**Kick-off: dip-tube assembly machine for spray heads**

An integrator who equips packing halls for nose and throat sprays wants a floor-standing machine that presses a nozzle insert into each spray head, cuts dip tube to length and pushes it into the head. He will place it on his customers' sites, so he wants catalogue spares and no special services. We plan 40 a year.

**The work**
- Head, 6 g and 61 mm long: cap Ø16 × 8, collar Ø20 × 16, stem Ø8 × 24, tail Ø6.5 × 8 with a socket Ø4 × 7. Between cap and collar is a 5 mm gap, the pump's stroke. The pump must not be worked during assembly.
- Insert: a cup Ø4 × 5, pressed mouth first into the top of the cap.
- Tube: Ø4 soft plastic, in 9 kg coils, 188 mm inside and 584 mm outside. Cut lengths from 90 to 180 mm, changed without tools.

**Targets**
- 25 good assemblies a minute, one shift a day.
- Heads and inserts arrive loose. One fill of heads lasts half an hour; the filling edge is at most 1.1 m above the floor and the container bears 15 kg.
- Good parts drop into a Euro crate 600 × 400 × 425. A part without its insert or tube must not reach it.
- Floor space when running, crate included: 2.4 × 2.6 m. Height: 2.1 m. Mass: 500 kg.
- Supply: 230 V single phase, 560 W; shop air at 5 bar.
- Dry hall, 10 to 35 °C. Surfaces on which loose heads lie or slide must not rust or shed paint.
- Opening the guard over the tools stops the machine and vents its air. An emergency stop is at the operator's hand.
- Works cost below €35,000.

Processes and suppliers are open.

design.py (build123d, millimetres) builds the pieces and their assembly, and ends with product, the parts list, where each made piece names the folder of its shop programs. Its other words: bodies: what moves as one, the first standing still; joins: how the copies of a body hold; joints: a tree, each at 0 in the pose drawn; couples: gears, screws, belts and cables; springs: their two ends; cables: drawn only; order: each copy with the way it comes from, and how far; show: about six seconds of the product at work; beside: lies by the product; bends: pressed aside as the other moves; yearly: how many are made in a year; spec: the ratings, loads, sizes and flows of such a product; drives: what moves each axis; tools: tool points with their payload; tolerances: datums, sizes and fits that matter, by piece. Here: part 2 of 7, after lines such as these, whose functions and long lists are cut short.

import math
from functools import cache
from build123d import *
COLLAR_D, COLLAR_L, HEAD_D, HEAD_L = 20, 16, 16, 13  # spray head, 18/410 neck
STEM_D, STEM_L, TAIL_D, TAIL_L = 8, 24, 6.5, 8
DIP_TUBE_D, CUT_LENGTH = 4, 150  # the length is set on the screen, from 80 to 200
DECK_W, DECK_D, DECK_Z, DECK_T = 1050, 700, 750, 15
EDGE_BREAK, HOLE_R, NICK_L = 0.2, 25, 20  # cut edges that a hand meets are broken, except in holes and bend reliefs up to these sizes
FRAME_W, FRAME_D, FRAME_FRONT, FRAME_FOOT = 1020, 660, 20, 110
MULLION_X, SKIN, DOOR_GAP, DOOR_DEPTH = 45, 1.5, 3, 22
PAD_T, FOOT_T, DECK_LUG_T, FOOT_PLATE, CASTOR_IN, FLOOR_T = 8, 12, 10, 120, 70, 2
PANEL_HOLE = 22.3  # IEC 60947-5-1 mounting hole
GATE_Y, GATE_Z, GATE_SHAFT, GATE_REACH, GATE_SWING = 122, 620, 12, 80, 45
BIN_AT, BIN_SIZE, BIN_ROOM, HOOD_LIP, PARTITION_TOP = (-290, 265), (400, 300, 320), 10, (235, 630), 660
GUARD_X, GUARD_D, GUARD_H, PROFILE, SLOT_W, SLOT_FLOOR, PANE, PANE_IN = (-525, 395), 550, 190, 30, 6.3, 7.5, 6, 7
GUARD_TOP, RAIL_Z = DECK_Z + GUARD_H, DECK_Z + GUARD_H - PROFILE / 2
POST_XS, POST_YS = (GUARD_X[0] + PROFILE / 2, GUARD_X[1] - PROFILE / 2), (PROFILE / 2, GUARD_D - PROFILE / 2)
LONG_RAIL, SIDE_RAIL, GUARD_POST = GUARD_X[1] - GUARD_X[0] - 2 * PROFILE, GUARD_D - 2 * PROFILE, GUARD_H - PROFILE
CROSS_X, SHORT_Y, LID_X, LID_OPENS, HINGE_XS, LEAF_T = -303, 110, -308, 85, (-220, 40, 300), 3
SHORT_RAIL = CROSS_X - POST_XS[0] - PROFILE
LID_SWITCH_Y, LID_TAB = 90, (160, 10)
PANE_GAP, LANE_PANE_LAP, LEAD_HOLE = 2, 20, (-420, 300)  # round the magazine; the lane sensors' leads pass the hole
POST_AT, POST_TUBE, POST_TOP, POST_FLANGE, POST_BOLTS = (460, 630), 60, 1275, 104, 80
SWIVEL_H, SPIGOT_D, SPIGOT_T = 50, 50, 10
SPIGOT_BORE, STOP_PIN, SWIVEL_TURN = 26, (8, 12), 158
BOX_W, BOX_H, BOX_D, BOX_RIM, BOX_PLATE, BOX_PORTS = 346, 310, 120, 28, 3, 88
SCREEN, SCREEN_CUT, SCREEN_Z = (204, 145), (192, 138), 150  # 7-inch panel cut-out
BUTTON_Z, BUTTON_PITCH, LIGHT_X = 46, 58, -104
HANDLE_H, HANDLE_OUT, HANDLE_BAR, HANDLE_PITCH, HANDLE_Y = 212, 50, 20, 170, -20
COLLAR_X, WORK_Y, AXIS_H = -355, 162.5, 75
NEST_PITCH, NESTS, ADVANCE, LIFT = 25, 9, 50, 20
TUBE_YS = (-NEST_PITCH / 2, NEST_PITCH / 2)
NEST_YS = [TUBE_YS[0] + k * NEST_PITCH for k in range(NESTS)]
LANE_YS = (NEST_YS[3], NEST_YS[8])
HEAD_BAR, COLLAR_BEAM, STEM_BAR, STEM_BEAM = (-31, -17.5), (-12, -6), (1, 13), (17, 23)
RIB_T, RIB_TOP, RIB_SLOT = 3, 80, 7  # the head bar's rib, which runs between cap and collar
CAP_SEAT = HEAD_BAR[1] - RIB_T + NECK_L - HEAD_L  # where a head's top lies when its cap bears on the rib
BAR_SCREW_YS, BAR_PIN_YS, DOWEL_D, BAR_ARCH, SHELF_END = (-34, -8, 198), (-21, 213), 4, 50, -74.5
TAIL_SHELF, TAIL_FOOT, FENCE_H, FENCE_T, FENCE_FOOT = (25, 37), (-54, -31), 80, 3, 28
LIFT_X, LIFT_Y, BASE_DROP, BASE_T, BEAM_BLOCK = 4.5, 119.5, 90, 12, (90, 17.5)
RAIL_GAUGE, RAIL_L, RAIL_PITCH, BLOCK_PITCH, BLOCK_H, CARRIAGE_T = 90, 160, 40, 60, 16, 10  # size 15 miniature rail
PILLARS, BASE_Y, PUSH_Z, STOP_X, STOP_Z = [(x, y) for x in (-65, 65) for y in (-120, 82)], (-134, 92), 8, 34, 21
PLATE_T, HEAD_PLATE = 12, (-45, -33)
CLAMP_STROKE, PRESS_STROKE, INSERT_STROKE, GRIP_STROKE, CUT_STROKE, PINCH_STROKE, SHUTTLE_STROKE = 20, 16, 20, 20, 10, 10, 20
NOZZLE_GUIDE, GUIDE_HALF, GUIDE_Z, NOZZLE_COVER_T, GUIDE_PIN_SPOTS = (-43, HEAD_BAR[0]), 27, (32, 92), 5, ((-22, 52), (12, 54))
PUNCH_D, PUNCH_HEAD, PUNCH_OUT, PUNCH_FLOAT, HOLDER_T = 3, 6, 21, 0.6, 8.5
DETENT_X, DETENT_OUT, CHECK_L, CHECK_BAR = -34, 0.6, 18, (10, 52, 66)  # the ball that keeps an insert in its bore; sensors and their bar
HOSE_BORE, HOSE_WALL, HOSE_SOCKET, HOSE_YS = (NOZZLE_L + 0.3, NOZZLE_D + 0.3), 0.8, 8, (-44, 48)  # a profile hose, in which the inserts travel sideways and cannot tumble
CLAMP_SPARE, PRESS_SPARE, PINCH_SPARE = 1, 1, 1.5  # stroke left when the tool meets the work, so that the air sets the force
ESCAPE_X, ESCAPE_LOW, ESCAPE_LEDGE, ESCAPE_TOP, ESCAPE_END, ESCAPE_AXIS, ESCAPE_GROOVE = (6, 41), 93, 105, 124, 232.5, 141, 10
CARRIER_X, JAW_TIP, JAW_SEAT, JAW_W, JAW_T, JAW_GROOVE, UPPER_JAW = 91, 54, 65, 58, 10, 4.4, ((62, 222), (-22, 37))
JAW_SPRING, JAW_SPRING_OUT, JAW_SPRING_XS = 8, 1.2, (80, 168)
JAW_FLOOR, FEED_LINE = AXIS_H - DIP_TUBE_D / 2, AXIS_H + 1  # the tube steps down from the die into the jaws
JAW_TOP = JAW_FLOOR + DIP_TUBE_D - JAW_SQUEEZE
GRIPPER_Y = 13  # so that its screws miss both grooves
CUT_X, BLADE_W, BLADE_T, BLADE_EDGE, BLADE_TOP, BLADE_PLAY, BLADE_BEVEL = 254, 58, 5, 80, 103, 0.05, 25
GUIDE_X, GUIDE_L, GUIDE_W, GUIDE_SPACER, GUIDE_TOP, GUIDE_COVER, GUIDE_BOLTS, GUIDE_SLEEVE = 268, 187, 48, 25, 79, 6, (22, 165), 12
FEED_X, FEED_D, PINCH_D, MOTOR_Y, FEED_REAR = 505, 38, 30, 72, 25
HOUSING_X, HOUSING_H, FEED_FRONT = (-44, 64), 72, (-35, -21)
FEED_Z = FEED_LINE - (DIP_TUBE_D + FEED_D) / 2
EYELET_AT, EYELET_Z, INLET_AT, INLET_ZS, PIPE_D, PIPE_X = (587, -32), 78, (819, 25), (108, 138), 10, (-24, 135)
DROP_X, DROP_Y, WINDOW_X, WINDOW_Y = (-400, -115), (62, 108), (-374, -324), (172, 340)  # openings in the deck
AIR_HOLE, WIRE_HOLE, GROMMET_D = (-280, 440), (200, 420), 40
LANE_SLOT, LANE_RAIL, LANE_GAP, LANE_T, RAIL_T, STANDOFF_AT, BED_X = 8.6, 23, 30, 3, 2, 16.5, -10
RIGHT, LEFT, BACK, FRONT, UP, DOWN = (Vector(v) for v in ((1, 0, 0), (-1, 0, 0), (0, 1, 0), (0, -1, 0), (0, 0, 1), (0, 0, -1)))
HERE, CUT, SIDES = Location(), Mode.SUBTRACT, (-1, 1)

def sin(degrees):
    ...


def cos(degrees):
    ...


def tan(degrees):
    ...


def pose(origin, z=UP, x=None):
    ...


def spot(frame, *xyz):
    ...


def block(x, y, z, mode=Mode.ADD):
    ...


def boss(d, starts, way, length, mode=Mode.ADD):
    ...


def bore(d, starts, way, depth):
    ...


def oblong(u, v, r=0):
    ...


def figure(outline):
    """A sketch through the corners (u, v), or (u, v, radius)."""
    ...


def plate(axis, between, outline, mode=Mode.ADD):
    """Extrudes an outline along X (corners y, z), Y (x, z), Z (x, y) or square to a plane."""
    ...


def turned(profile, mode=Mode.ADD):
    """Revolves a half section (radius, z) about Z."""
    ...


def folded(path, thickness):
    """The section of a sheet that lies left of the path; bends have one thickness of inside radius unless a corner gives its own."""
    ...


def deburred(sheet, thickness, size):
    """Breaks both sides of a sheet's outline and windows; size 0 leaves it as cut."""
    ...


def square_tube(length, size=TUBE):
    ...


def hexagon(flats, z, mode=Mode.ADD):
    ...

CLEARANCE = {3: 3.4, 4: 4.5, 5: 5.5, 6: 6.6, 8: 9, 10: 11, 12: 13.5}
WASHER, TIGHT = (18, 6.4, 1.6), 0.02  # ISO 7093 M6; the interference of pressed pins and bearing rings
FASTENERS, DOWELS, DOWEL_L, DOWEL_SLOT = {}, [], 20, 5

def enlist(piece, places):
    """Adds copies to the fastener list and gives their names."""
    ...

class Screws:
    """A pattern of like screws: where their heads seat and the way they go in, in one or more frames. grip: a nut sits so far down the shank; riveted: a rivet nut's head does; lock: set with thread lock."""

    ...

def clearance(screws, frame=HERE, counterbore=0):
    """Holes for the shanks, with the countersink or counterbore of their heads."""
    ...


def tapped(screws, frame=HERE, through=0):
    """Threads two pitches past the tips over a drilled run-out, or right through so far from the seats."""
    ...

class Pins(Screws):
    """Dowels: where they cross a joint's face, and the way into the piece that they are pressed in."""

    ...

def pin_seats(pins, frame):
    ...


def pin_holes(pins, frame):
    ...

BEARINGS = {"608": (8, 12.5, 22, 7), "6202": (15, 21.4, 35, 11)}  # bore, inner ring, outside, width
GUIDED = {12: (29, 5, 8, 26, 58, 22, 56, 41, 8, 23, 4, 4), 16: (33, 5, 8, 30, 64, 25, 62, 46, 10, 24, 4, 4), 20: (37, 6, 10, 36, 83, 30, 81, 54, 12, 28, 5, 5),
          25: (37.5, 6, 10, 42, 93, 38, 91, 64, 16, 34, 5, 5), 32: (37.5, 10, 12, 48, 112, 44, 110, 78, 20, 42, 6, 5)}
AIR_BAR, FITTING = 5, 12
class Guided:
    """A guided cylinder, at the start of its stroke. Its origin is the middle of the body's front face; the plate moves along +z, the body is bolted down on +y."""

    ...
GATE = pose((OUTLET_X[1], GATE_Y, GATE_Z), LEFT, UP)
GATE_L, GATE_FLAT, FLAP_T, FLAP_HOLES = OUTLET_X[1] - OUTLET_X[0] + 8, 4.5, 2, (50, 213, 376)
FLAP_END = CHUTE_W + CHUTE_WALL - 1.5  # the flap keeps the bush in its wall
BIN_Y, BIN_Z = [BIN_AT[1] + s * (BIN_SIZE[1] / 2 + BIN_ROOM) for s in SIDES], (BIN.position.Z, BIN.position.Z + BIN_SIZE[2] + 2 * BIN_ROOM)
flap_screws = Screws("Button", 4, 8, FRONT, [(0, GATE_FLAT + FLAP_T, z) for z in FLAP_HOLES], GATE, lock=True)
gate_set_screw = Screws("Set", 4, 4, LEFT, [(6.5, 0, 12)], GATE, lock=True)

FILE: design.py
def make_bin_hood(edge=EDGE_BREAK):
    """Shuts the bin's pocket off from the cables behind it and the transfer above."""
    with BuildPart() as hood:
        plate("X", (5 - FRAME_W / 2, MULLION_X), folded([HOOD_LIP, (HOOD_LIP[0], BIN_Z[1]), (BIN_Y[1], BIN_Z[1]), (BIN_Y[1], BIN_Z[0])], SKIN))
    return deburred(hood.part, SKIN, edge)


def make_gate_shaft():
    with BuildPart() as shaft:
        boss(GATE_SHAFT, [(0, 0, 4)], UP, GATE_L - 4)
        block(GATE_SHAFT, (GATE_FLAT, GATE_SHAFT), (22, FLAP_END + 0.3), CUT)
        bore(6, [(0, 0, 4)], UP, 16)
        tapped(flap_screws, GATE, through=20)
        tapped(gate_set_screw, GATE, through=6.5)
    return shaft.part


def make_gate_flap(edge=EDGE_BREAK):
    with BuildPart() as flap:
        plate("Y", (GATE_FLAT, GATE_FLAT + FLAP_T), oblong((-10, GATE_REACH), (24, FLAP_END), 3))
        clearance(flap_screws, GATE)
    return deburred(flap.part, FLAP_T, edge)


def make_gate_bush():
    with BuildPart() as bush:
        turned([(6.05, -6), (7.03, -6), (7.03, 0), (10, 0), (10, 1), (6.05, 1)])  # 0.06 tight in its reamed seat
    return bush.part


def make_actuator_body():
    with BuildPart() as body:
        boss(44, [(0, 0, 0)], DOWN, 48)
        boss(GATE_SHAFT + 1.9, [(0, 0, 0)], UP, 2)
        boss(9, [(0, -20, -12), (0, -20, -30)], FRONT, 14)
        bore(6.05, [(0, 0, 2)], DOWN, 30)
        bore(5, [(s * 17, 0, 0) for s in SIDES], DOWN, 10)
    return body.part


def make_actuator_shaft():
    with BuildPart() as shaft:
        boss(6, [(0, 0, -27.9)], UP, 45)
        block((2.5, 3), 6, (6, 18), CUT)
    return shaft.part


def make_crate(length, width, height):
    with BuildPart() as crate:
        for inset, floor, mode in ((12, 0, Mode.ADD), (15, 3, CUT)):
            loft([Pos(0, 0, z) * figure(oblong(length - 2 * (inset + draft), width - 2 * (inset + draft), 40 - inset)) for z, draft in ((floor, 25), (height, 0))], mode=mode)
        rim = figure(oblong(length, width, 40)) - figure(oblong(length - 29, width - 29, 25.5))
        extrude(Pos(0, 0, height - 4) * rim, amount=4, dir=UP)
        extrude(Pos(0, 0, height - 24) * (figure(oblong(length, width, 40)) - figure(oblong(length - 6, width - 6, 37))), amount=20, dir=UP)
    return crate.part


# ---------------------------------------------------------------- guard
GUARD_CORNERS = [Pos(x, y, DECK_Z) * Rot(0, 0, 90 * k) for k, (x, y) in enumerate(zip((*POST_XS, *POST_XS[::-1]), (POST_YS[0], POST_YS[0], POST_YS[1], POST_YS[1])))]
CUBES = [corner * Pos(0, 0, RAIL_Z - DECK_Z) for corner in GUARD_CORNERS]
LONG_RAILS = [pose((GUARD_X[0] + PROFILE, y, RAIL_Z), RIGHT, out) for y, out in zip(POST_YS, (FRONT, BACK))]
CROSS_RAILS = [pose((x, PROFILE, RAIL_Z), BACK, out) for x, out in ((POST_XS[0], LEFT), (CROSS_X, RIGHT), (POST_XS[1], LEFT))]
SHORT_RAIL_AT = pose((GUARD_X[0] + PROFILE, SHORT_Y, RAIL_Z), RIGHT, UP)
LONG_PANES = [pose((sum(POST_XS) / 2, y, DECK_Z), FRONT, RIGHT) for y in POST_YS]
SIDE_PANES = [pose((x, GUARD_D / 2, DECK_Z), RIGHT, BACK) for x in POST_XS]
TOP_PANE, LID = Pos(GUARD_X[0], 0, GUARD_TOP), Pos(LID_X, 0, GUARD_TOP)
HINGES = [Pos(x, GUARD_D + LEAF_T, GUARD_TOP + PANE + LEAF_T) for x in HINGE_XS]
LID_SWITCH = Pos(POST_XS[1] - PROFILE / 2, LID_SWITCH_Y, RAIL_Z)
LANES_Y = [WORK_Y + y for y in LANE_YS]
NOTCH_Y = (LANES_Y[0] - LANE_RAIL - PANE_GAP, LANES_Y[1] + LANE_RAIL + PANE_GAP)
TOP_PANE_SPOTS = [(x, y) for y in POST_YS for x in (-470, -350)]
SLOT_NUTS = ([pose((x, y, RAIL_Z), UP, RIGHT) for x, y in TOP_PANE_SPOTS] + [pose((x + s * 14, POST_YS[1], RAIL_Z), BACK, RIGHT) for x in HINGE_XS for s in SIDES]
             + [pose((POST_XS[1], LID_SWITCH.position.Y + s * 20, RAIL_Z), LEFT, BACK) for s in SIDES])

guard_foot_screws = Screws("Countersunk", 6, 30, UP, [(0, 0, -DECK_T)], GUARD_CORNERS)
cube_screws = [Screws("Button", 6, 16, way, [way * (PROFILE / 2 - 3)], CUBES) for way in (RIGHT, BACK, DOWN)]
cross_screws = [Screws("Button", 6, 35, way, [Vector(CROSS_X, y, RAIL_Z) - way * SLOT_FLOOR]) for y, way in zip(POST_YS, (BACK, FRONT))]
short_screws = [Screws("Button", 6, 35, way, [Vector(x, SHORT_Y, RAIL_Z) - way * SLOT_FLOOR]) for x, way in ((POST_XS[0], RIGHT), (CROSS_X, LEFT))]
top_pane_screws = Screws("Button", 5, 12, DOWN, [(x, y, GUARD_TOP + PANE) for x, y in TOP_PANE_SPOTS])
lane_pane_screws = Screws("Button", 5, 12, DOWN, [(COLLAR_X + 10, y + s * LANE_PANE_LAP / 2, GUARD_TOP + 2 * PANE) for s, y in zip(SIDES, NOTCH_Y)])
hinge_screws = Screws("Button", 5, 10, FRONT, [(s * 14, 0, RAIL_Z - HINGES[0].position.Z) for s in SIDES], HINGES)
lid_screws = Screws("Button", 5, 16, DOWN, [(s * 14, -48, 0) for s in SIDES], HINGES, grip=LEAF_T + PANE)
switch_screws = Screws("Cap", 5, 20, RIGHT, [(-13.5, s * 20, 0) for s in SIDES], LID_SWITCH)
coded_magnet_screws = Screws("Button", 5, 16, DOWN, [(-24, s * 14, PROFILE / 2 + PANE) for s in SIDES], LID_SWITCH)


def profile_section():
    half, lip = PROFILE / 2, PROFILE / 2 - 2
    slot = [(half, SLOT_W / 2), (lip, SLOT_W / 2), (lip, 8), (10, 8), (SLOT_FLOOR, 5.5)]
    side = [(half - 1, -half), (half, 1 - half), *[(u, -v) for u, v in slot], *slot[::-1]]
    return [(u * cos(a) - v * sin(a), u * sin(a) + v * cos(a)) for a in (0, 90, 180, 270) for u, v in side]


def profile(length, tapped_ends=True, cross_hole=None):
    plate("Z", (0, length), profile_section())
    bore(5, [(0, 0, 0)], UP, length)
    if tapped_ends:
        bore(6, [(0, 0, 0), (0, 0, length - 18)], UP, 18)
    if cross_hole:  # the screw's head sits on the slot's floor
        bore(CLEARANCE[6], [(-SLOT_FLOOR, 0, cross_hole)], RIGHT, 2 * SLOT_FLOOR)
        bore(11, [(PROFILE / 2, 0, cross_hole)], LEFT, 2)


@cache
def make_guard_post():
    with BuildPart() as post:
        profile(GUARD_POST)
    return post.part


@cache
def make_guard_long_rail():
    with BuildPart() as rail:
        profile(LONG_RAIL, cross_hole=CROSS_X - GUARD_X[0] - PROFILE)
    return rail.part


@cache
def make_guard_cross_rail():
    with BuildPart() as rail:
        profile(SIDE_RAIL, cross_hole=SHORT_Y - PROFILE)
    return rail.part


def make_guard_short_rail():
    with BuildPart() as rail:
        profile(SHORT_RAIL)
    return rail.part


@cache
def make_corner_cube():
    with BuildPart() as cube:
        Box(PROFILE, PROFILE, PROFILE)
        Box(PROFILE - 6, PROFILE - 6, PROFILE - 6, mode=CUT)
        for way in (RIGHT, BACK, DOWN):
            bore(CLEARANCE[6], [(0, 0, 0)], way, PROFILE)
            bore(12, [(0, 0, 0)], -way, PROFILE)
    return cube.part


@cache
def make_slot_strip(length):
    """Snaps into the slot on +x of a profile."""
    face, edge = PROFILE / 2, SLOT_W / 2
    with BuildPart() as strip:
        leg = [(face, edge), (face - 2, edge), (face - 2, edge + 0.4), (face - 4, edge - 0.2), (face - 4, edge - 0.6), (face - 0.8, edge - 0.6)]
        plate("Z", (0.5, length - 0.5), leg + [(u, -v) for u, v in leg[::-1]])
    return strip.part


@cache
def make_slot_nut():
    """Lies in the slot on +z of a profile that runs along x."""
    with BuildPart() as nut:
        block(12, 11, (PROFILE / 2 - 6, PROFILE / 2 - 2))
        block(12, 6, (PROFILE / 2 - 2, PROFILE / 2 - 0.5))
        bore(5, [(0, 0, 0)], UP, PROFILE)
    return nut.part


def pane(clear_width):
    """Stands in the slots of two posts and a rail; its corners clear the cubes."""
    half, top = clear_width / 2, GUARD_POST - 0.5
    right = [(half + PANE_IN, 0), (half + PANE_IN, top), (half - 4, top, 3.5), (half - 4, GUARD_POST + PANE_IN)]
    plate("Z", PANE, right + [(-c[0], *c[1:]) for c in right[::-1]])


@cache
def make_long_pane():
    with BuildPart() as sheet:
        pane(LONG_RAIL)
    return sheet.part


def make_left_pane():
    with BuildPart() as sheet:
        pane(SIDE_RAIL)
    return sheet.part


def make_right_pane():
    with BuildPart() as sheet:
        pane(SIDE_RAIL)
        plate("Z", PANE, oblong((WORK_Y - GUARD_D / 2 - 12, WORK_Y - GUARD_D / 2 + 12), (80, 144), 8), CUT)  # the dip tubes pass here
    return sheet.part


def make_top_pane():
    width, notch = LID_X - PANE_GAP - GUARD_X[0], COLLAR_X - LANE_GAP - LANE_T - PANE_GAP - GUARD_X[0]
    with BuildPart() as sheet:
        plate("Z", (0, PANE), [(0, 0, 3), (width, 0, 3), (width, NOTCH_Y[0]), (notch, NOTCH_Y[0], 3.5), (notch, NOTCH_Y[1], 3.5), (width, NOTCH_Y[1]), (width, GUARD_D, 3), (0, GUARD_D, 3)])
        bore(11, [(LEAD_HOLE[0] - GUARD_X[0], LEAD_HOLE[1], 0)], UP, PANE)
        clearance(top_pane_screws, TOP_PANE)
        tapped(lane_pane_screws, TOP_PANE, through=2 * PANE)
    return sheet.part


def make_lane_pane():
    """Shuts the top pane's notch, but for the two lanes and their stems; the lane-low sensors stop the machine before a lane runs empty here."""
    left, rails, tails, right = COLLAR_X - LANE_GAP + PANE_GAP, COLLAR_X + RAIL_T + PANE_GAP, COLLAR_X + STEM_L + TAIL_L + PANE_GAP, LID_X - PANE_GAP
    front, rear = NOTCH_Y[0] - LANE_PANE_LAP, NOTCH_Y[1] + LANE_PANE_LAP
    half = [(left, LANE_RAIL + PANE_GAP, 0), (rails, LANE_RAIL + PANE_GAP, 3.5), (rails, STEM_D / 2 + PANE_GAP, 0), (tails, STEM_D / 2 + PANE_GAP, 3.5)]
    with BuildPart() as sheet:
        plate("Z", (PANE, 2 * PANE), [(left, front, 3), *[(x, y + s * v, r) for y in LANES_Y for s in SIDES for x, v, r in half[::-s]], (left, rear, 3), (right, rear, 3), (right, front, 3)])
        clearance(lane_pane_screws, Pos(0, 0, GUARD_TOP))
    return sheet.part


def make_lid():
    width = GUARD_X[1] - LID_X
    tab = [(width + s * LID_TAB[0]) / 2 for s in SIDES]  # fingers lift it here
    with BuildPart() as lid:
        plate("Z", (0, PANE), [(0, 0, 3), (tab[0], 0, 4), (tab[0], -LID_TAB[1], 4), (tab[1], -LID_TAB[1], 4), (tab[1], 0, 4), (width, 0, 3), (width, GUARD_D - 2, 3), (0, GUARD_D - 2, 3)])
        clearance(lid_screws, LID)
        clearance(coded_magnet_screws, LID)
    return lid.part


@cache
def make_hinge_fixed_leaf():
    with BuildPart() as leaf:
        block(50, (-LEAF_T, 0), (-36, -6))
        for s in SIDES:
            boss(10, [(s * 25, 0, 0)], LEFT * s, 12)
            block((s * 13, s * 25), (-LEAF_T, 0), (-6, 0))
        boss(5, [(-20, 0, 0)], RIGHT, 40)
        clearance(hinge_screws, HINGES[0])
    return leaf.part


@cache
def make_hinge_lid_leaf():
    with BuildPart() as leaf:
        block(50, (-58, -7), (-LEAF_T, 0))
        block(25.8, (-7, 0), (-LEAF_T, 0))
        boss(10, [(-12.9, 0, 0)], RIGHT, 25.8)
        bore(5, [(-20, 0, 0)], RIGHT, 40)
        clearance(lid_screws, HINGES[0])
    return leaf.part


def make_lid_switch():
    with BuildPart() as switch:
        block((-13.5, 0), 56, (-13, 12))
        clearance(switch_screws, LID_SWITCH)
    return switch.part


def make_coded_magnet():
    with BuildPart() as magnet:
        block((-31, -17), 40, (PROFILE / 2 - 9, PROFILE / 2))
        tapped(coded_magnet_screws, LID_SWITCH, through=20)
    return magnet.part


# ---------------------------------------------------------------- post and screen box
POST = Pos(*POST_AT, DECK_Z)
SWIVEL = Pos(*POST_AT, POST_TOP)
BOX = SWIVEL * Pos(0, 0, SWIVEL_H + SPIGOT_T)
BOX_IN = (BOX_W / 2 - BOX_RIM, BOX_H - 2 * BOX_RIM)
BOX_BOTTOM, BOX_TOP = BOX * pose((-BOX_IN[0], 0, 0), RIGHT, UP), BOX * pose((-BOX_IN[0], 0, BOX_H), RIGHT, DOWN)
BOX_SIDES = [BOX * pose((-BOX_W / 2, 0, BOX_RIM), UP, RIGHT), BOX * pose((BOX_W / 2, 0, BOX_H - BOX_RIM), DOWN, LEFT)]
BOX_CORNERS = [BOX * pose((sx * BOX_W / 2, 0, z), FRONT * (-sx * sz), LEFT * sx) for z, sz in ((0, 1), (BOX_H, -1)) for sx in SIDES]
BOX_FACE, BOX_BACK = (BOX * pose((0, s * (BOX_D / 2 - 3.1), BOX_H / 2), BACK * s, LEFT * s) for s in SIDES)
BUTTONS = [BOX_FACE * Pos((k - 1.5) * BUTTON_PITCH, BUTTON_Z - BOX_H / 2, 0) for k in range(4)]
SCREEN_AT = BOX_FACE * Pos(0, SCREEN_Z - BOX_H / 2, 0)
HANDLES = [BOX * pose((s * BOX_W / 2, HANDLE_Y, BOX_H / 2), FRONT * s, RIGHT * s) for s in SIDES]
LIGHT = BOX * Pos(LIGHT_X, 0, BOX_H)
BOX_WALL, PORT_IN, GROOVE, BOX_HOLE = 3, 14, 6, 24

post_screws = Screws("Cap", 8, 20, DOWN, [(sx * POST_BOLTS / 2, sy * POST_BOLTS / 2, PAD_T) for sx in SIDES for sy in SIDES], POST)
swivel_screw = Screws("Set", 8, 20, FRONT, [(0, SPIGOT_D / 2 - 3 + 20, 30)], SWIVEL)
SWIVEL_STOP = SWIVEL * pose((0, 0.5 - SPIGOT_D / 2, 30), BACK)  # a pin in the groove meets the set screw before the cables twist
spigot_screws = Screws("Button", 6, 12, DOWN, [(sx * 34, sy * 22, BOX_WALL) for sx in SIDES for sy in SIDES], BOX, lock=True)
corner_screws = [Screws("Cap", 5, 16, way, [(u, v, s * BOX_PORTS / 2) for s in SIDES], BOX_CORNERS) for way, u, v in ((RIGHT, BOX_RIM - 4, PORT_IN), (BACK, PORT_IN, BOX_RIM - 4))]
handle_screws = Screws("Button", 6, 16, RIGHT, [(-BOX_WALL, s * HANDLE_PITCH / 2, 0) for s in SIDES], HANDLES)
light_screws = Screws("Button", 4, 12, DOWN, [(s * 24, 0, 4) for s in SIDES], LIGHT, grip=4 + BOX_WALL)


def make_post_flange():
    with BuildPart() as flange:
        plate("Z", (0, PAD_T), oblong(POST_FLANGE, POST_FLANGE, 12))
        Hole(GROMMET_D / 2)
        clearance(post_screws, POST)
    return flange.part


def make_screen_post():
    with BuildPart() as post:
        square_tube((PAD_T, POST_TOP - DECK_Z), POST_TUBE)
    return post.part


def make_swivel_collar():
    with BuildPart() as collar:
        turned([(SPIGOT_D / 2, 0), (42, 0), (42, 8), (48, 18), (48, SWIVEL_H), (SPIGOT_D / 2, SWIVEL_H)])
        with Locations(Pos(0, 0, 30)):
            bore(8, [(0, 0, 0)], BACK, 50)
    return collar.part


def make_swivel_spigot():
    r = SPIGOT_D / 2 - 0.04
    with BuildPart() as spigot:
        turned([(SPIGOT_BORE / 2, 8), (r - 1, 8), (r, 9), (r, 25.5), (SPIGOT_D / 2 - 3, 25.5), (SPIGOT_D / 2 - 3, 34.5), (r, 34.5), (r, SWIVEL_H), (50, SWIVEL_H), (50, SWIVEL_H + SPIGOT_T), (SPIGOT_BORE / 2, SWIVEL_H + SPIGOT_T)])
        with Locations(SWIVEL.inverse() * SWIVEL_STOP):
            bore(STOP_PIN[0] - TIGHT, [(0, 0, 0)], UP, SPIGOT_D / 2)
        tapped(spigot_screws, SWIVEL, through=20)
    return spigot.part


def box_section():
    """x runs in from the box's outer face; each edge has a groove for a plate and a screw port."""
    edge, port = BOX_D / 2, BOX_PORTS / 2
    half = [(0, edge - 6), (2, edge - 2), (6, edge), (BOX_RIM, edge), (BOX_RIM, edge - 3), (BOX_RIM - GROOVE, edge - 3), (BOX_RIM - GROOVE, edge - 3.2 - BOX_PLATE), (BOX_RIM, edge - 3.2 - BOX_PLATE),
            (BOX_RIM, edge - 9), (PORT_IN + 5, edge - 9), (PORT_IN + 5, port - 5), (PORT_IN - 5, port - 5), (PORT_IN - 5, edge - 7), (BOX_WALL, edge - 7)]
    return half + [(u, -v) for u, v in half[::-1]]


def box_rail(length):
    plate("Z", (0, length), box_section())
    bore(4.2, [(PORT_IN, s * BOX_PORTS / 2, 0) for s in SIDES], UP, length)
    bore(5, [(PORT_IN, s * BOX_PORTS / 2, z) for s in SIDES for z in (0, length - 15)], UP, 15)


def make_box_bottom():
    with BuildPart() as rail:
        box_rail(2 * BOX_IN[0])
        bore(BOX_HOLE, [(0, 0, BOX_IN[0])], RIGHT, BOX_WALL)
        clearance(spigot_screws, BOX_BOTTOM)
    return rail.part


def make_box_top():
    with BuildPart() as rail:
        box_rail(2 * BOX_IN[0])
        bore(11, [(0, 0, BOX_IN[0] + LIGHT_X)], RIGHT, BOX_WALL)
        clearance(light_screws, BOX_TOP)
    return rail.part


@cache
def make_box_side():
    with BuildPart() as rail:
        box_rail(BOX_IN[1])
        bore(CLEARANCE[6], [(0, HANDLE_Y, BOX_IN[1] / 2 + s * HANDLE_PITCH / 2) for s in SIDES], RIGHT, BOX_WALL)
    return rail.part


def corner_section():
    return [(0, 0, 8), (BOX_RIM, 0), (BOX_RIM, BOX_RIM), (0, BOX_RIM)]


@cache
def make_box_corner():
    with BuildPart() as corner:
        plate("Z", BOX_D, corner_section())
        for screws in corner_screws:
            clearance(screws, BOX_CORNERS[0], BOX_RIM)
    return corner.part


def box_plate():
    half_w, half_h, lap = BOX_IN[0], BOX_IN[1] / 2, GROOVE - 0.5
    corner = [(half_w + lap, half_h - 0.5), (half_w - 0.5, half_h - 0.5), (half_w - 0.5, half_h + lap)]
    plate("Z", (-BOX_PLATE, 0), [(sx * u, sy * v) for sx, sy in ((1, 1), (-1, 1), (-1, -1), (1, -1)) for u, v in corner[::sx * sy]])


def make_box_face(edge=EDGE_BREAK):
    with BuildPart() as face:
        box_plate()
        block(SCREEN_CUT[0], [SCREEN_Z - BOX_H / 2 + s * SCREEN_CUT[1] / 2 for s in SIDES], (-BOX_PLATE, 0), CUT)
        bore(PANEL_HOLE, [(BOX_FACE.inverse() * button).position for button in BUTTONS], DOWN, BOX_PLATE)
    return deburred(face.part, BOX_PLATE, edge)


def make_box_back(edge=EDGE_BREAK):
    with BuildPart() as back:
        box_plate()
    return deburred(back.part, BOX_PLATE, edge)


@cache
def make_handle():
    inner, foot = HANDLE_OUT - HANDLE_BAR, HANDLE_PITCH / 2
    half = [(inner, foot - 9, 4), (0, foot - 9), (0, foot + 9), (inner, foot + 9), (inner, HANDLE_H / 2, 3), (HANDLE_OUT, HANDLE_H / 2, 5)]
    with BuildPart() as handle:
        plate("Z", 15, half + [(c[0], -c[1], *c[2:]) for c in half[::-1]])
        tapped(handle_screws, HANDLES[0])
    return handle.part


def make_touch_screen():
    with BuildPart() as screen:
        plate("Z", (0, 6), oblong(*SCREEN, 4))
        block(SCREEN_CUT[0] - 0.4, SCREEN_CUT[1] - 0.4, (-32, 0))
        block(154, 86, (4, 6), CUT)
    return screen.part


def make_screen_glass():
    with BuildPart() as glass:
        block(154, 86, (4, 5))
    return glass.part


def make_stop_button():
    with BuildPart() as button:
        turned([(0, -42), (10, -42), (10, -14), (11, -14), (11, 0), (14.5, 0), (14.5, 8), (10, 9), (10, 16), (20, 18), (20, 29, 6), (0, 31)])
    return button.part


def make_light_stalk():
    with BuildPart() as stalk:
        plate("Z", (0, 4), oblong(64, 40, 12))
        turned([(0, 4), (17, 4), (12, 18), (12, 80), (10, 84), (10, 116), (20, 120), (22, 170), (0, 170)])
        boss(42, [(0, -13, 57)], BACK, 26)  # folding knuckle
        bore(9, [(0, -13, 57)], BACK, 3)
        clearance(light_screws, LIGHT)
    return stalk.part


def make_light_lens():
    with BuildPart() as lens:
        turned([(0, 170), (24, 170), (24, 250, 7), (0, 250)])
    return lens.part


# ---------------------------------------------------------------- nests and walking beam
STATION = Pos(COLLAR_X, WORK_Y, DECK_Z)
TRANSFER = STATION * Pos(LIFT_X, LIFT_Y, -BASE_DROP)
LIFTER = Guided(25, LIFT, TRANSFER, (0, 0, BLOCK_H + CARRIAGE_T + 53.5 + LIFT), UP, LEFT)
BEAM_SEAT = spot(LIFTER.at, 0, 0, LIFTER.reach).Z - DECK_Z
LINEAR_RAILS = [TRANSFER * Pos(s * RAIL_GAUGE / 2, -ADVANCE / 2, 0) for s in SIDES]
RAIL_HOLES = [(k - 1.5) * RAIL_PITCH for k in range(4)]
RAIL_BLOCKS = [TRANSFER * Pos(sx * RAIL_GAUGE / 2, sy * BLOCK_PITCH / 2, 0) for sx in SIDES for sy in SIDES]
BLOCK_HOLES = [(sx * 12.5, sy * 10) for sx in SIDES for sy in SIDES]
CARRIAGE_Y, LUG_Y, SLEEVE_L, STOP_BLOCK_Y = (-55, 70), (56, 68), 30, (-130, -118)
PUSHER = TRANSFER * pose((0, BASE_Y[1] + PLATE_T, PUSH_Z), FRONT, LEFT)
PUSHER_HOLES = [(sx * 13, sy * 13) for sx in SIDES for sy in SIDES]
STOP_SCREWS = [TRANSFER * pose((STOP_X, CARRIAGE_Y[1], STOP_Z), BACK), TRANSFER * pose((0, CARRIAGE_Y[0] - ADVANCE, STOP_Z), FRONT)]
CHECK_X, CHECK_YS = TAIL_SHELF[1] + CHECK_BAR[0] / 2, [y - ADVANCE for y in TUBE_YS]
FENCE = Pos(sum(DROP_X) / 2, DROP_Y[0], DECK_Z)


def from_below(frame, spots, length=25):
    """Screws that come up through the deck."""
    return Screws("Cap", 6, length, UP, [(x, y, -DECK_T) for x, y in spots], frame)


bar_screws = from_below(STATION, [(sum(bar) / 2, y) for bar in (HEAD_BAR, STEM_BAR) for y in BAR_SCREW_YS])
bar_pins = Pins(DOWN, [(sum(bar) / 2, y, 0) for bar in (HEAD_BAR, STEM_BAR) for y in BAR_PIN_YS], STATION)
check_bar_screws = Screws("Cap", 4, 20, LEFT, [(TAIL_SHELF[1] + CHECK_BAR[0], sum(CHECK_YS) / 2 + s * 4.5, sum(CHECK_BAR[1:]) / 2) for s in SIDES], STATION)
tail_shelf_screws = from_below(STATION, [(sum(TAIL_SHELF) / 2, y) for y in (TAIL_FOOT[0] + 6, TAIL_FOOT[1] - 6)])
fence_screws = Screws("Button", 5, 12, DOWN, [(s * 110, 8 - FENCE_FOOT, FENCE_T) for s in SIDES], FENCE)
pillar_screws = Screws("Cap", 8, 100, UP, [(x, y, -BASE_T) for x, y in PILLARS], TRANSFER)
rail_screws = Screws("Cap", 3, 12, DOWN, [(0, y, 5.5) for y in RAIL_HOLES], LINEAR_RAILS)
block_screws = Screws("Cap", 3, 12, DOWN, [(x, y, BLOCK_H + CARRIAGE_T - 1.5) for x, y in BLOCK_HOLES], RAIL_BLOCKS)
lifter_screws = Screws("Cap", 5, 20, UP, [(x, y, z - CARRIAGE_T) for x, y, z in LIFTER.rear_holes], LIFTER.at, lock=True)
lug_screws = Screws("Cap", 5, 20, DOWN, [(s * 14, sum(LUG_Y) / 2, BLOCK_H + CARRIAGE_T) for s in SIDES], TRANSFER)
rod_screw = Screws("Cap", 6, 50, BACK, [(0, LUG_Y[0], PUSH_Z)], TRANSFER, lock=True)
pusher_screws = Screws("Cap", 5, 16, DOWN, [(x, y, PLATE_T - 5.5) for x, y in PUSHER_HOLES], PUSHER)
bracket_screws = Screws("Cap", 6, 25, FRONT, [(s * STOP_X, BASE_Y[1] + PLATE_T, -BASE_T / 2) for s in SIDES], TRANSFER)
stop_block_screws = Screws("Cap", 6, 25, UP, [(s * 12, sum(STOP_BLOCK_Y) / 2, -BASE_T) for s in SIDES], TRANSFER)
stop_nuts = enlist("Nut M8", [STOP_SCREWS[0] * Pos(0, 0, BASE_Y[1] + PLATE_T - CARRIAGE_Y[1]), STOP_SCREWS[1] * Pos(0, 0, CARRIAGE_Y[0] - ADVANCE - STOP_BLOCK_Y[0])])
beam_block_screws = LIFTER.tool_screws(20, BEAM_BLOCK[1] - 5.5)
beam_screws = Screws("Cap", 5, 35, LEFT, [(STEM_BEAM[1], LIFT_Y + s * 35, BEAM_SEAT + 9) for s in SIDES], STATION, lock=True)


def vees(d, centre, top):
    """A row of 90-degree notches, rear to front, that hold a round of this diameter with its middle at centre."""
    root = centre - d / math.sqrt(2)
    return [corner for y in NEST_YS[::-1] for corner in ((y + top - root, top), (y, root, 2.5), (y - top + root, top))]


def nest_bar(between, top, notches, shelf):
    """Finished heads are set down on the level shelf in front; the beam's next stroke pushes them off its end."""
    plate("X", between, [(-44, 0), (2, 0), (2, BAR_ARCH, 6), (188, BAR_ARCH, 6), (188, 0), (222, 0), (222, top), *notches, (-23, top), (-29, shelf, 4), (SHELF_END, shelf), (SHELF_END, BAR_ARCH), (-44, BAR_ARCH, 6)])


def make_head_nest_bar():
    """Its rib stays between cap and collar while the beam carries a head, and backs the cap against the punch, so that the pump is not worked."""
    half, floor = RIB_SLOT / 2, AXIS_H - RIB_SLOT / 2
    slots = [corner for y in NEST_YS[::-1] for corner in ((y + half + 2, RIB_TOP), (y + half, RIB_TOP - 2), (y + half, floor, 3.2), (y - half, floor, 3.2), (y - half, RIB_TOP - 2), (y - half - 2, RIB_TOP))]
    with BuildPart() as bar:
        nest_bar((HEAD_BAR[0], HEAD_BAR[1] - RIB_T), 71, vees(HEAD_D, AXIS_H, 71), AXIS_H - HEAD_D / 2)
        nest_bar((HEAD_BAR[1] - RIB_T, HEAD_BAR[1]), RIB_TOP, slots, floor)
        tapped(bar_screws, STATION)
        pin_holes(bar_pins, STATION)
        tapped(nozzle_guide_screws, STATION, through=30)
        pin_seats(guide_pins, STATION)
    return bar.part


def make_stem_nest_bar():
    with BuildPart() as bar:
        nest_bar(STEM_BAR, 76, vees(STEM_D, AXIS_H, 76), AXIS_H - STEM_D / 2)
        tapped(bar_screws, STATION)
        pin_holes(bar_pins, STATION)
    return bar.part


def make_tail_shelf():
    """Keeps a head level against the weight of its dip tube."""
    top = AXIS_H - TAIL_D / 2
    with BuildPart() as shelf:
        plate("X", TAIL_SHELF, [(TAIL_FOOT[0], 0), (TAIL_FOOT[1], 0), (TAIL_FOOT[1], top), (SHELF_END, top), (SHELF_END, BAR_ARCH), (TAIL_FOOT[0], BAR_ARCH, 6)])
        tapped(tail_shelf_screws, STATION)
        tapped(check_bar_screws, STATION, through=25)
    return shelf.part


def make_check_bar():
    """Holds a sensor under the tube of each finished head."""
    with BuildPart() as bar:
        block((TAIL_SHELF[1], TAIL_SHELF[1] + CHECK_BAR[0]), (CHECK_YS[0] - 6, CHECK_YS[1] + 6), CHECK_BAR[1:])
        bore(4, [(CHECK_X, y, CHECK_BAR[1]) for y in CHECK_YS], UP, CHECK_BAR[2] - CHECK_BAR[1])
        clearance(check_bar_screws, STATION)
    return bar.part

@cache
def make_check_sensor():
    """It looks along -z."""
    with BuildPart() as sensor:
        boss(4, [(0, 0, 0)], UP, CHECK_L - 3)
        hexagon(4, (CHECK_L - 3, CHECK_L))
    return sensor.part


def make_drop_fence():
    with BuildPart() as fence:
        plate("X", DROP_X[1] - DROP_X[0], folded([(-FENCE_FOOT, 0), (0, 0, 2 * FENCE_T), (0, FENCE_H)], FENCE_T))
        clearance(fence_screws, FENCE)
    return fence.part


def beam(between, d, top):
    front, rear, foot = NEST_YS[0] - NEST_PITCH + d / 2 + 2, NEST_YS[-1] + 13, BEAM_BLOCK[0] / 2
    plate("X", between, [(front, 38), (LIFT_Y - foot, 38, 6), (LIFT_Y - foot, BEAM_SEAT), (LIFT_Y + foot, BEAM_SEAT), (LIFT_Y + foot, 38, 6), (rear, 38), (rear, top), *vees(d, AXIS_H - LIFT / 2, top), (front, top)])


def make_collar_beam():
    with BuildPart() as bar:
        beam(COLLAR_BEAM, COLLAR_D, 61)
        tapped(beam_screws, STATION, through=40)
    return bar.part


def make_stem_beam():
    with BuildPart() as bar:
        beam(STEM_BEAM, STEM_D, 64)
        clearance(beam_screws, STATION)
    return bar.part


def make_beam_block():
    with BuildPart() as spacer:
        block((COLLAR_BEAM[1], STEM_BEAM[0]), [LIFT_Y + s * BEAM_BLOCK[0] / 2 for s in SIDES], (BEAM_SEAT, BEAM_SEAT + BEAM_BLOCK[1]))
        clearance(beam_block_screws, STATION, 6)
        clearance(beam_screws, STATION)
    return spacer.part


def make_transfer_base():
    with BuildPart() as base:
        plate("Z", (-BASE_T, 0), oblong(156, BASE_Y, 5))
        for screws in (pillar_screws, stop_block_screws):
            clearance(screws, TRANSFER)
        tapped(rail_screws, TRANSFER)
        tapped(bracket_screws, TRANSFER)
    return base.part


@cache
def make_linear_rail():
    with BuildPart() as rail:
        block(15, RAIL_L, (0, 10))
        for s in SIDES:
            block((s * 6.3, s * 8), RAIL_L, (5.5, 8), CUT)
        bore(3.5, [(0, y, 0) for y in RAIL_HOLES], UP, 10)
        bore(6, [(0, y, 5.5) for y in RAIL_HOLES], UP, 5)
    return rail.part


@cache
def make_rail_block():
    with BuildPart() as runner:
        block(32, 42.1, (4, BLOCK_H))
        block(15.06, 43, (0, 10.03), CUT)
        for s in SIDES:
            block((s * 6.33, s * 8), 42.1, (5.53, 7.97))
        bore(3, [(x, y, BLOCK_H) for x, y in BLOCK_HOLES], DOWN, 4.5)
    return runner.part


def make_carriage():
    with BuildPart() as carriage:
        plate("Z", (BLOCK_H, BLOCK_H + CARRIAGE_T), oblong(128, CARRIAGE_Y, 4))
        for screws in (block_screws, lifter_screws, lug_screws):
            clearance(screws, TRANSFER)
        with block_screws.seen_from(TRANSFER):
            bore(6.5, [(0, 0, 0)], UP, 2)
    return carriage.part


def make_carriage_lug():
    with BuildPart() as lug:
        block(40, LUG_Y, (1, BLOCK_H))
        clearance(rod_screw, TRANSFER)
        tapped(lug_screws, TRANSFER, through=30)
    return lug.part


def make_advance_bracket():
    with BuildPart() as bracket:
        plate("Y", (BASE_Y[1], BASE_Y[1] + PLATE_T), oblong(92, (-BASE_T, 32), 3))
        bore(16, [(0, BASE_Y[1], PUSH_Z)], BACK, PLATE_T)
        bore(8, [(STOP_X, BASE_Y[1], STOP_Z)], BACK, PLATE_T)
        clearance(pusher_screws, TRANSFER, 6)
        clearance(bracket_screws, TRANSFER)
    return bracket.part


def make_pusher_body():
    with BuildPart() as body:
        plate("Z", (-89, 0), oblong(39.5, 39.5, 4))
        bore(10.1, [(0, 0, 0)], DOWN, 77)
        bore(5, [(x, y, 0) for x, y in PUSHER_HOLES], DOWN, 12)
        boss(9, [(-19.75, 0, z) for z in (-30, -80)], LEFT, FITTING)
    return body.part


def make_pusher_rod():
    with BuildPart() as rod:
        boss(10, [(0, 0, 6)], DOWN, 82.9)
        bore(6, [(0, 0, 6)], DOWN, 12)
    return rod.part


def make_stop_block():
    with BuildPart() as stop:
        block(40, STOP_BLOCK_Y, (0, 32))
        bore(8, [(0, STOP_BLOCK_Y[0], STOP_Z)], BACK, PLATE_T)
        tapped(stop_block_screws, TRANSFER)
    return stop.part


@cache
def make_stop_screw():
    with BuildPart() as screw:
        turned([(0, 0), (3, 0), (3, 5), (4, 6), (4, 45), (0, 45)])
        hexagon(4, (41, 45), CUT)
    return screw.part


# ---------------------------------------------------------------- clamp, press and escapement
PAD_H = 10
CLAMP = Guided(16, CLAMP_STROKE, STATION, (HEAD_PLATE[1] + 15, 0, AXIS_H + COLLAR_D / 2 + PAD_H + CLAMP_STROKE - CLAMP_SPARE), DOWN, LEFT)
PRESS = Guided(32, PRESS_STROKE, STATION, (CAP_SEAT + PRESS_SPARE - PUNCH_OUT - HOLDER_T - PRESS_STROKE, 0, AXIS_H), RIGHT, DOWN)
ESCAPEMENT = Guided(16, SHUTTLE_STROKE, STATION, (ESCAPE_X[0] + 15, ESCAPE_END, ESCAPE_AXIS), FRONT, LEFT)
PUNCHES = [PRESS.at * Pos(y, 0, PRESS.reach) for y in TUBE_YS]
RISER = Pos(spot(PRESS.at, 0, 0, -15).X, WORK_Y, DECK_Z)
ESCAPE_POST = STATION * Pos(0, ESCAPE_END + 40, 0)
HOSE_SIZE = [side + 2 * HOSE_WALL for side in HOSE_BORE]
HOSE_X = NOZZLE_GUIDE[0] + HOSE_SIZE[0] / 2
DETENTS = [STATION * Pos(DETENT_X, y, AXIS_H + HOSE_BORE[1] / 2 - DETENT_OUT) for y in TUBE_YS]
CHECK_SENSORS = ([STATION * Pos(HOSE_X, y, AXIS_H + HOSE_BORE[1] / 2 + 0.3) for y in TUBE_YS]  # an insert has come, and has gone
                 + [STATION * pose((CHECK_X, y, CHECK_BAR[2] + 1), DOWN) for y in CHECK_YS])  # a finished head has its tube

head_plate_screws = from_below(STATION, [(sum(HEAD_PLATE) / 2, y) for y in (90, 170)])
clamp_screws, pad_screws = CLAMP.body_screws(40), CLAMP.tool_screws(12, PAD_H - 4.5)
press_screws, holder_screws = PRESS.body_screws(110), PRESS.tool_screws(12, HOLDER_T - 5.2)
guide_pins = Pins(RIGHT, [(HEAD_BAR[0], y, z) for y, z in GUIDE_PIN_SPOTS], STATION)
nozzle_guide_screws = Screws("Cap", 5, 25, RIGHT, [(NOZZLE_GUIDE[0], y, 40) for y in (-20, -6)], STATION)
nozzle_cover_screws = Screws("Button", 4, 12, RIGHT, [(NOZZLE_GUIDE[0] - NOZZLE_COVER_T, sy * 20, AXIS_H + sz * 12.5) for sy in SIDES for sz in SIDES], STATION)
escape_post_screws = from_below(ESCAPE_POST, [(0, s * 17) for s in SIDES])
escapement_screws, escape_slide_screws = ESCAPEMENT.body_screws(40), ESCAPEMENT.tool_screws(16, 10)


def make_head_plate():
    with BuildPart() as upright:
        plate("X", HEAD_PLATE, [(LANE_YS[0], 0), (215, 0), (215, 182, 4), (-34, 182, 4), (-34, 124, 4), (LANE_YS[0], 124, 10)])
        tapped(head_plate_screws, STATION)
        tapped(clamp_screws, STATION, through=50)
        tapped(magazine_screws, STATION, through=20)
        tips = [(STATION.inverse() * place).position for place in magazine_rail_screws.places]
        bore(11, [(HEAD_PLATE[0], tip.Y, tip.Z) for tip in tips if tip.Z < 182], RIGHT, PLATE_T)  # room for the magazine's nuts
    return upright.part


def make_clamp_pad():
    with BuildPart() as pad:
        plate("Z", (CLAMP.reach, CLAMP.reach + PAD_H), oblong(50, (-16, 11), 2))
        clearance(pad_screws, CLAMP.at, 5)
    return pad.part


def make_press_riser():
    with BuildPart() as riser:
        block(28, 60, (0, AXIS_H - PRESS.thick / 2))
        clearance(press_screws, RISER)
    return riser.part


def make_punch_holder():
    """The punches float in it, and never leave their holes in the nozzle cover."""
    with BuildPart() as holder:
        plate("Z", (PRESS.reach, PRESS.reach + HOLDER_T), oblong(62, 16, 3))
        bore(round(PUNCH_D + 2 * PUNCH_FLOAT, 1), [(y, 0, PRESS.reach) for y in TUBE_YS], UP, HOLDER_T)
        bore(PUNCH_HEAD + 2 * PUNCH_FLOAT, [(y, 0, PRESS.reach) for y in TUBE_YS], UP, 3.1)
        clearance(holder_screws, PRESS.at, 6)
    return holder.part


@cache
def make_punch():
    """An ejector pin, cut to length."""
    top, r = HOLDER_T + PUNCH_OUT, PUNCH_D / 2
    with BuildPart() as punch:
        turned([(0, 0), (PUNCH_HEAD / 2, 0), (PUNCH_HEAD / 2, 3), (r, 3), (r, top - 0.3), (r - 0.3, top), (0, top)])
    return punch.part


def make_nozzle_guide():
    """An insert flies in from the side and stops on the punch's axis, in the round end of its channel; a sprung ball keeps it there until the punch comes."""
    face, channel = NOZZLE_GUIDE[0], HOSE_BORE[1] + 0.1
    floor = face + HOSE_WALL + HOSE_BORE[0]
    with BuildPart() as guide:
        block(NOZZLE_GUIDE, 2 * GUIDE_HALF, GUIDE_Z)
        for s, y in zip(SIDES, TUBE_YS):
            block((face, floor), (y, s * GUIDE_HALF), [AXIS_H + k * channel / 2 for k in SIDES], CUT)
            bore(channel, [(face, y, AXIS_H)], RIGHT, floor - face)
            bore(HOSE_BORE[1], [(face, y, AXIS_H)], RIGHT, NOZZLE_GUIDE[1] - face)
            bore(4, [(x, y, GUIDE_Z[1]) for x in (HOSE_X, DETENT_X)], DOWN, GUIDE_Z[1] - AXIS_H)
            plate("X", (face, face + HOSE_SIZE[0] - 0.1), oblong((s * (GUIDE_HALF - HOSE_SOCKET), s * (GUIDE_HALF + 5)), [AXIS_H + k * HOSE_SIZE[1] / 2 for k in SIDES], 2), CUT)  # the cover nips the hose here
        clearance(nozzle_guide_screws, STATION)
        tapped(nozzle_cover_screws, STATION, through=20)
        pin_holes(guide_pins, STATION)
    return guide.part


def make_nozzle_cover():
    with BuildPart() as sheet:
        plate("X", (NOZZLE_GUIDE[0] - NOZZLE_COVER_T, NOZZLE_GUIDE[0]), oblong(2 * GUIDE_HALF, (57, GUIDE_Z[1] + 1), 2))
        bore(3.2, [(NOZZLE_GUIDE[0], y, AXIS_H) for y in TUBE_YS], LEFT, NOZZLE_COVER_T)  # guides the punches
        clearance(nozzle_cover_screws, STATION)
    return sheet.part


@cache
def make_detent():
    """An M4 ball plunger; the ball's tip lies on z = 0."""
    with BuildPart() as plunger:
        boss(4, [(0, 0, 0.8)], UP, 12)
        with Locations((0, 0, 1.25)):
            Sphere(1.25)
        hexagon(2, (10.8, 12.8), CUT)
    return plunger.part


def make_escapement_post():
    with BuildPart() as post:
        block(PLATE_T, 60, (0, 175))
        tapped(escape_post_screws, ESCAPE_POST)
        tapped(escapement_screws, ESCAPE_POST, through=50)
    return post.part


def make_escapement_block():
    half, ear = ESCAPE_GROOVE / 2, ESCAPE_END - 10
    with BuildPart() as slide:
        plate("X", ESCAPE_X, [(LANE_YS[0] - 12, ESCAPE_LOW), (ESCAPE_END, ESCAPE_LOW), (ESCAPE_END, ESCAPE_AXIS + 18), (ear, ESCAPE_AXIS + 18), (ear, ESCAPE_TOP - 5, 4.2), (ear - 9, ESCAPE_TOP - 5, 4.2), (ear - 9, ESCAPE_TOP), (LANE_YS[0] - 12, ESCAPE_TOP)])
        for y in LANE_YS:  # a stem waits on the ledge, and falls out when the slide has gone forward under the next
            out = y + SHUTTLE_STROKE
            plate("X", (ESCAPE_X[0], STEM_L + TAIL_L + 2), [(y - half, ESCAPE_TOP), (y - half, ESCAPE_LEDGE, 4.2), (out - half, ESCAPE_LEDGE), (out - half, ESCAPE_LOW), (out + half, ESCAPE_LOW),
                                                            (out + half, ESCAPE_LEDGE + ESCAPE_GROOVE, 4.2), (y + half, ESCAPE_LEDGE + ESCAPE_GROOVE), (y + half, ESCAPE_TOP)], CUT)
        clearance(escape_slide_screws, STATION)
    return slide.part


# ---------------------------------------------------------------- tube side: gripper, cutter, guide, feed and inlet
INSERT = Guided(20, INSERT_STROKE, STATION, (CARRIER_X + PLATE_T, 0, 18), LEFT, DOWN)
GRIPPER = Guided(25, GRIP_STROKE, STATION, (CARRIER_X + PLATE_T + GUIDED[25][3] / 2, GRIPPER_Y, JAW_TOP + JAW_T + GRIP_STROKE), DOWN, LEFT)
OPEN_JAW = STATION * Pos(0, 0, GRIP_STROKE)
JAW_SPRINGS = [STATION * Pos(x, 0, JAW_TOP + JAW_SPRING_OUT - JAW_SPRING) for x in JAW_SPRING_XS]
CUTTER = Guided(16, CUT_STROKE, STATION, (CUT_X - 15, 0, BLADE_TOP), DOWN, RIGHT)
CARRIER, CUT_POST, GUIDE, FEED = (STATION * Pos(x, 0, 0) for x in (CARRIER_X, CUT_X, GUIDE_X, FEED_X))
BLADE = CUT_POST * pose((-BLADE_PLAY, 0, BLADE_EDGE), LEFT, FRONT)
DIE_BUSHES = [CUT_POST * pose((0, y, FEED_LINE), RIGHT) for y in TUBE_YS]
GUIDE_BEAM = GUIDE * pose((0, 0, GUIDE_SPACER + PROFILE / 2), RIGHT, FRONT)
PINCH_Z, FORK_IN, FORK_OUT, FORK_WEB = FEED_LINE + (DIP_TUBE_D + PINCH_D) / 2 + PINCH_STROKE - PINCH_SPARE, 17, 24.5, 17
PINCH = Guided(16, PINCH_STROKE, FEED, (0, FEED_REAR - GUIDED[16][3] / 2, PINCH_Z + FORK_WEB + 10), DOWN, BACK)
PINCH_AXLE = FEED * pose((0, 0, PINCH_Z), BACK, RIGHT)
FEED_AXLE = FEED * pose((0, 0, FEED_Z), BACK, UP)
FEED_ROLLER = FEED_AXLE * Rot(180, 0, 0)  # z runs from the motor to the front
MOTOR = FEED_ROLLER * Pos(0, 0, -MOTOR_Y)
FEED_BEARINGS = [FEED_AXLE * Pos(0, 0, y) for y in (FEED_REAR, FEED_FRONT[1] - BEARINGS["608"][3])]  # the rear one is fixed, the front one floats
MOTOR_HOLES = [(sx * 23.57, sy * 23.57) for sx in SIDES for sy in SIDES]  # NEMA 23
EYELET, INLET = STATION * Pos(*EYELET_AT, 0), STATION * Pos(*INLET_AT, 0)
PIPES = [INLET * pose((PIPE_X[0], -INLET_AT[1], z), RIGHT) for z in INLET_ZS]

insert_screws, carrier_screws = INSERT.body_screws(50), INSERT.tool_screws(20, PLATE_T)
insert_pins, carrier_pins = Pins(BACK, INSERT.body_pins, INSERT.at), Pins(UP, INSERT.plate_pins, INSERT.at)
jaw_pins = Pins(UP, [(PLATE_T / 2, s * 6.5, JAW_SEAT) for s in SIDES], CARRIER)
upright_pins = Pins(DOWN, [(s * 10, y, 0) for y in (sum(FEED_FRONT) / 2, FEED_REAR + PLATE_T / 2) for s in SIDES], FEED)
gripper_screws, upper_jaw_screws = GRIPPER.body_screws(50), GRIPPER.tool_screws(12, JAW_T - 5.5)
lower_jaw_screws = Screws("Cap", 5, 65, UP, [(PLATE_T / 2, s * 22, 9) for s in SIDES], CARRIER, lock=True)
cut_post_screws = from_below(CUT_POST, [(PLATE_T / 2, s * 24) for s in SIDES])
cutter_screws, blade_holder_screws = CUTTER.body_screws(40), CUTTER.tool_screws(16, 8)
blade_screws = Screws("Cap", 4, 20, RIGHT, [(-20.6, s * 22, BLADE_TOP - 6) for s in SIDES], CUT_POST, lock=True)
GUIDE_LOW, GUIDE_HIGH = GUIDE_SPACER + PROFILE, GUIDE_TOP + GUIDE_COVER
guide_screws = Screws("Cap", 6, 100, DOWN, [(x, 0, GUIDE_HIGH + WASHER[2]) for x in GUIDE_BOLTS], GUIDE)
feed_plate_screws = [from_below(FEED, [(s * 24, y) for s in SIDES]) for y in (MOTOR_Y - PLATE_T / 2, FEED_REAR + PLATE_T / 2, sum(FEED_FRONT) / 2)]
motor_screws = Screws("Cap", 5, 16, UP, [(x, y, -5) for x, y in MOTOR_HOLES], MOTOR)
pinch_screws, fork_screws = PINCH.body_screws(40), PINCH.tool_screws(12, 5.5)
eyelet_rod_screw, inlet_rod_screw = from_below(EYELET, [(0, 0)]), from_below(INLET, [(0, 0)])
eyelet_set_screw = Screws("Set", 5, 8, BACK, [(0, -14, EYELET_Z)], EYELET)
inlet_set_screw = Screws("Set", 5, 8, FRONT, [(0, 18, sum(INLET_ZS) / 2)], INLET)
pipe_set_screws, mouth_set_screws = (Screws("Set", d, 8, BACK, [(x, -INLET_AT[1] - PIPE_D / 2 - 8, z) for z in INLET_ZS], INLET) for d, x in ((5, 0), (4, PIPE_X[1] - 10)))


def make_jaw_carrier():
    with BuildPart() as carrier:  # the throat opens to the front, where finished tubes leave
        plate("X", (0, PLATE_T), [(-30, 3, 3), (60, 3, 3), (60, 170, 8), (-30, 170, 3), (-30, 110), (38, 110, 6), (38, JAW_SEAT, 6), (-30, JAW_SEAT)])
        clearance(carrier_screws, CARRIER)
        tapped(gripper_screws, CARRIER, through=60)
        pin_seats(carrier_pins, CARRIER)
        with jaw_pins.seen_from(CARRIER):  # reamed from below, past a relief
            bore(DOWEL_D, [(0, 0, 0)], DOWN, JAW_SEAT)
            bore(CLEARANCE[5], [(0, 0, -DOWEL_L)], DOWN, JAW_SEAT)
        clearance(lower_jaw_screws, CARRIER, 6)
    return carrier.part


def make_lower_jaw():
    tip, end = JAW_TIP - CARRIER_X, CUT_X - CARRIER_X - 9
    side = [(tip, JAW_GROOVE / 2), (end - 12, JAW_GROOVE / 2), (end, JAW_GROOVE / 2 + 1.5)]  # flared toward the die
    with BuildPart() as jaw:
        block((tip, end), JAW_W, (JAW_SEAT, JAW_TOP))
        for y in TUBE_YS:
            plate("Z", (JAW_FLOOR, JAW_TOP), [(x, y + s * half) for s in SIDES for x, half in side[::s]], CUT)
        for x, _, z in [(CARRIER.inverse() * place).position for place in JAW_SPRINGS]:  # with room to bulge
            plate("Z", (z, JAW_TOP), oblong([x + s * (JAW_SPRING / 2 + 1.5) for s in SIDES], JAW_SPRING + 3, 3.5), CUT)
        tapped(lower_jaw_screws, CARRIER, through=JAW_TOP)
        pin_seats(jaw_pins, CARRIER)
    return jaw.part


def make_upper_jaw():
    """With its cylinder vented it rides on two rubber springs and roofs the grooves, so that the tubes are fed without buckling.
    Under air it clamps each tube with 90 N, which grips about 55 N; a tube goes home with 10 to 30 N."""
    (tip, end), top = UPPER_JAW[0], JAW_TOP + JAW_T
    with BuildPart() as jaw:
        plate("Y", UPPER_JAW[1], [(tip, JAW_TOP), (end - 20, JAW_TOP), (end, JAW_TOP + 5), (end, top), (tip, top)])
        clearance(upper_jaw_screws, OPEN_JAW, 6)
    return jaw.part


def make_cutter_post():
    with BuildPart() as post:
        block((0, PLATE_T), 70, (0, 160))
        bore(8 - TIGHT, [(0, y, FEED_LINE) for y in TUBE_YS], RIGHT, PLATE_T)
        tapped(cut_post_screws, CUT_POST)
        tapped(cutter_screws, CUT_POST, through=50)
    return post.part


def make_blade_holder():
    with BuildPart() as holder:
        block((-28, -BLADE_T - BLADE_PLAY), BLADE_W, (BLADE_TOP - 12, BLADE_TOP))
        clearance(blade_holder_screws, CUT_POST, 5)
        clearance(blade_screws, CUT_POST, 9)
    return holder.part


def make_blade():
    """The flat side runs on the die bushes; the edge lies on y = 0."""
    with BuildPart() as blade:
        plate("X", BLADE_W, [(0, 0), (BLADE_TOP - BLADE_EDGE, 0), (BLADE_TOP - BLADE_EDGE, BLADE_T), (BLADE_T / tan(BLADE_BEVEL), BLADE_T)])
        tapped(blade_screws, BLADE, through=25)
    return blade.part


def make_guide_beam():
    with BuildPart() as rail:
        profile(GUIDE_L, tapped_ends=False)
        clearance(guide_screws, GUIDE_BEAM)
    return rail.part


def make_tube_guide():
    with BuildPart() as guide:
        block((0, GUIDE_L), GUIDE_W, (GUIDE_LOW, GUIDE_TOP))
        for y in TUBE_YS:
            block((0, GUIDE_L), (y - 2.3, y + 2.3), (FEED_LINE - 2.3, GUIDE_TOP), CUT)
        bore(GUIDE_SLEEVE + 0.2, [(x, 0, GUIDE_LOW) for x in GUIDE_BOLTS], UP, GUIDE_TOP - GUIDE_LOW)
    return guide.part


def make_guide_cover():
    with BuildPart() as lid:
        plate("Z", (GUIDE_TOP, GUIDE_HIGH), oblong((0, GUIDE_L), GUIDE_W, 2))
        bore(GUIDE_SLEEVE + 0.2, [(x, 0, GUIDE_TOP) for x in GUIDE_BOLTS], UP, GUIDE_COVER)
    return lid.part


def make_motor_plate():
    with BuildPart() as upright:
        block(70, (MOTOR_Y - PLATE_T, MOTOR_Y), (0, 88))
        bore(38.2, [(0, MOTOR_Y, FEED_Z)], FRONT, PLATE_T)  # NEMA 23 pilot
        tapped(motor_screws, FEED, through=20)
        tapped(feed_plate_screws[0], FEED)
    return upright.part


def make_pinch_plate():
    with BuildPart() as upright:
        block(70, (FEED_REAR, FEED_REAR + PLATE_T), (0, 180))
        bore(18, [(0, FEED_REAR, FEED_Z)], BACK, PLATE_T)
        bore(22 - TIGHT / 2, [(0, FEED_REAR, FEED_Z)], BACK, 7)  # seat of a 608 bearing
        tapped(pinch_screws, FEED, through=45)
        tapped(feed_plate_screws[1], FEED)
        pin_holes(upright_pins, FEED)
    return upright.part
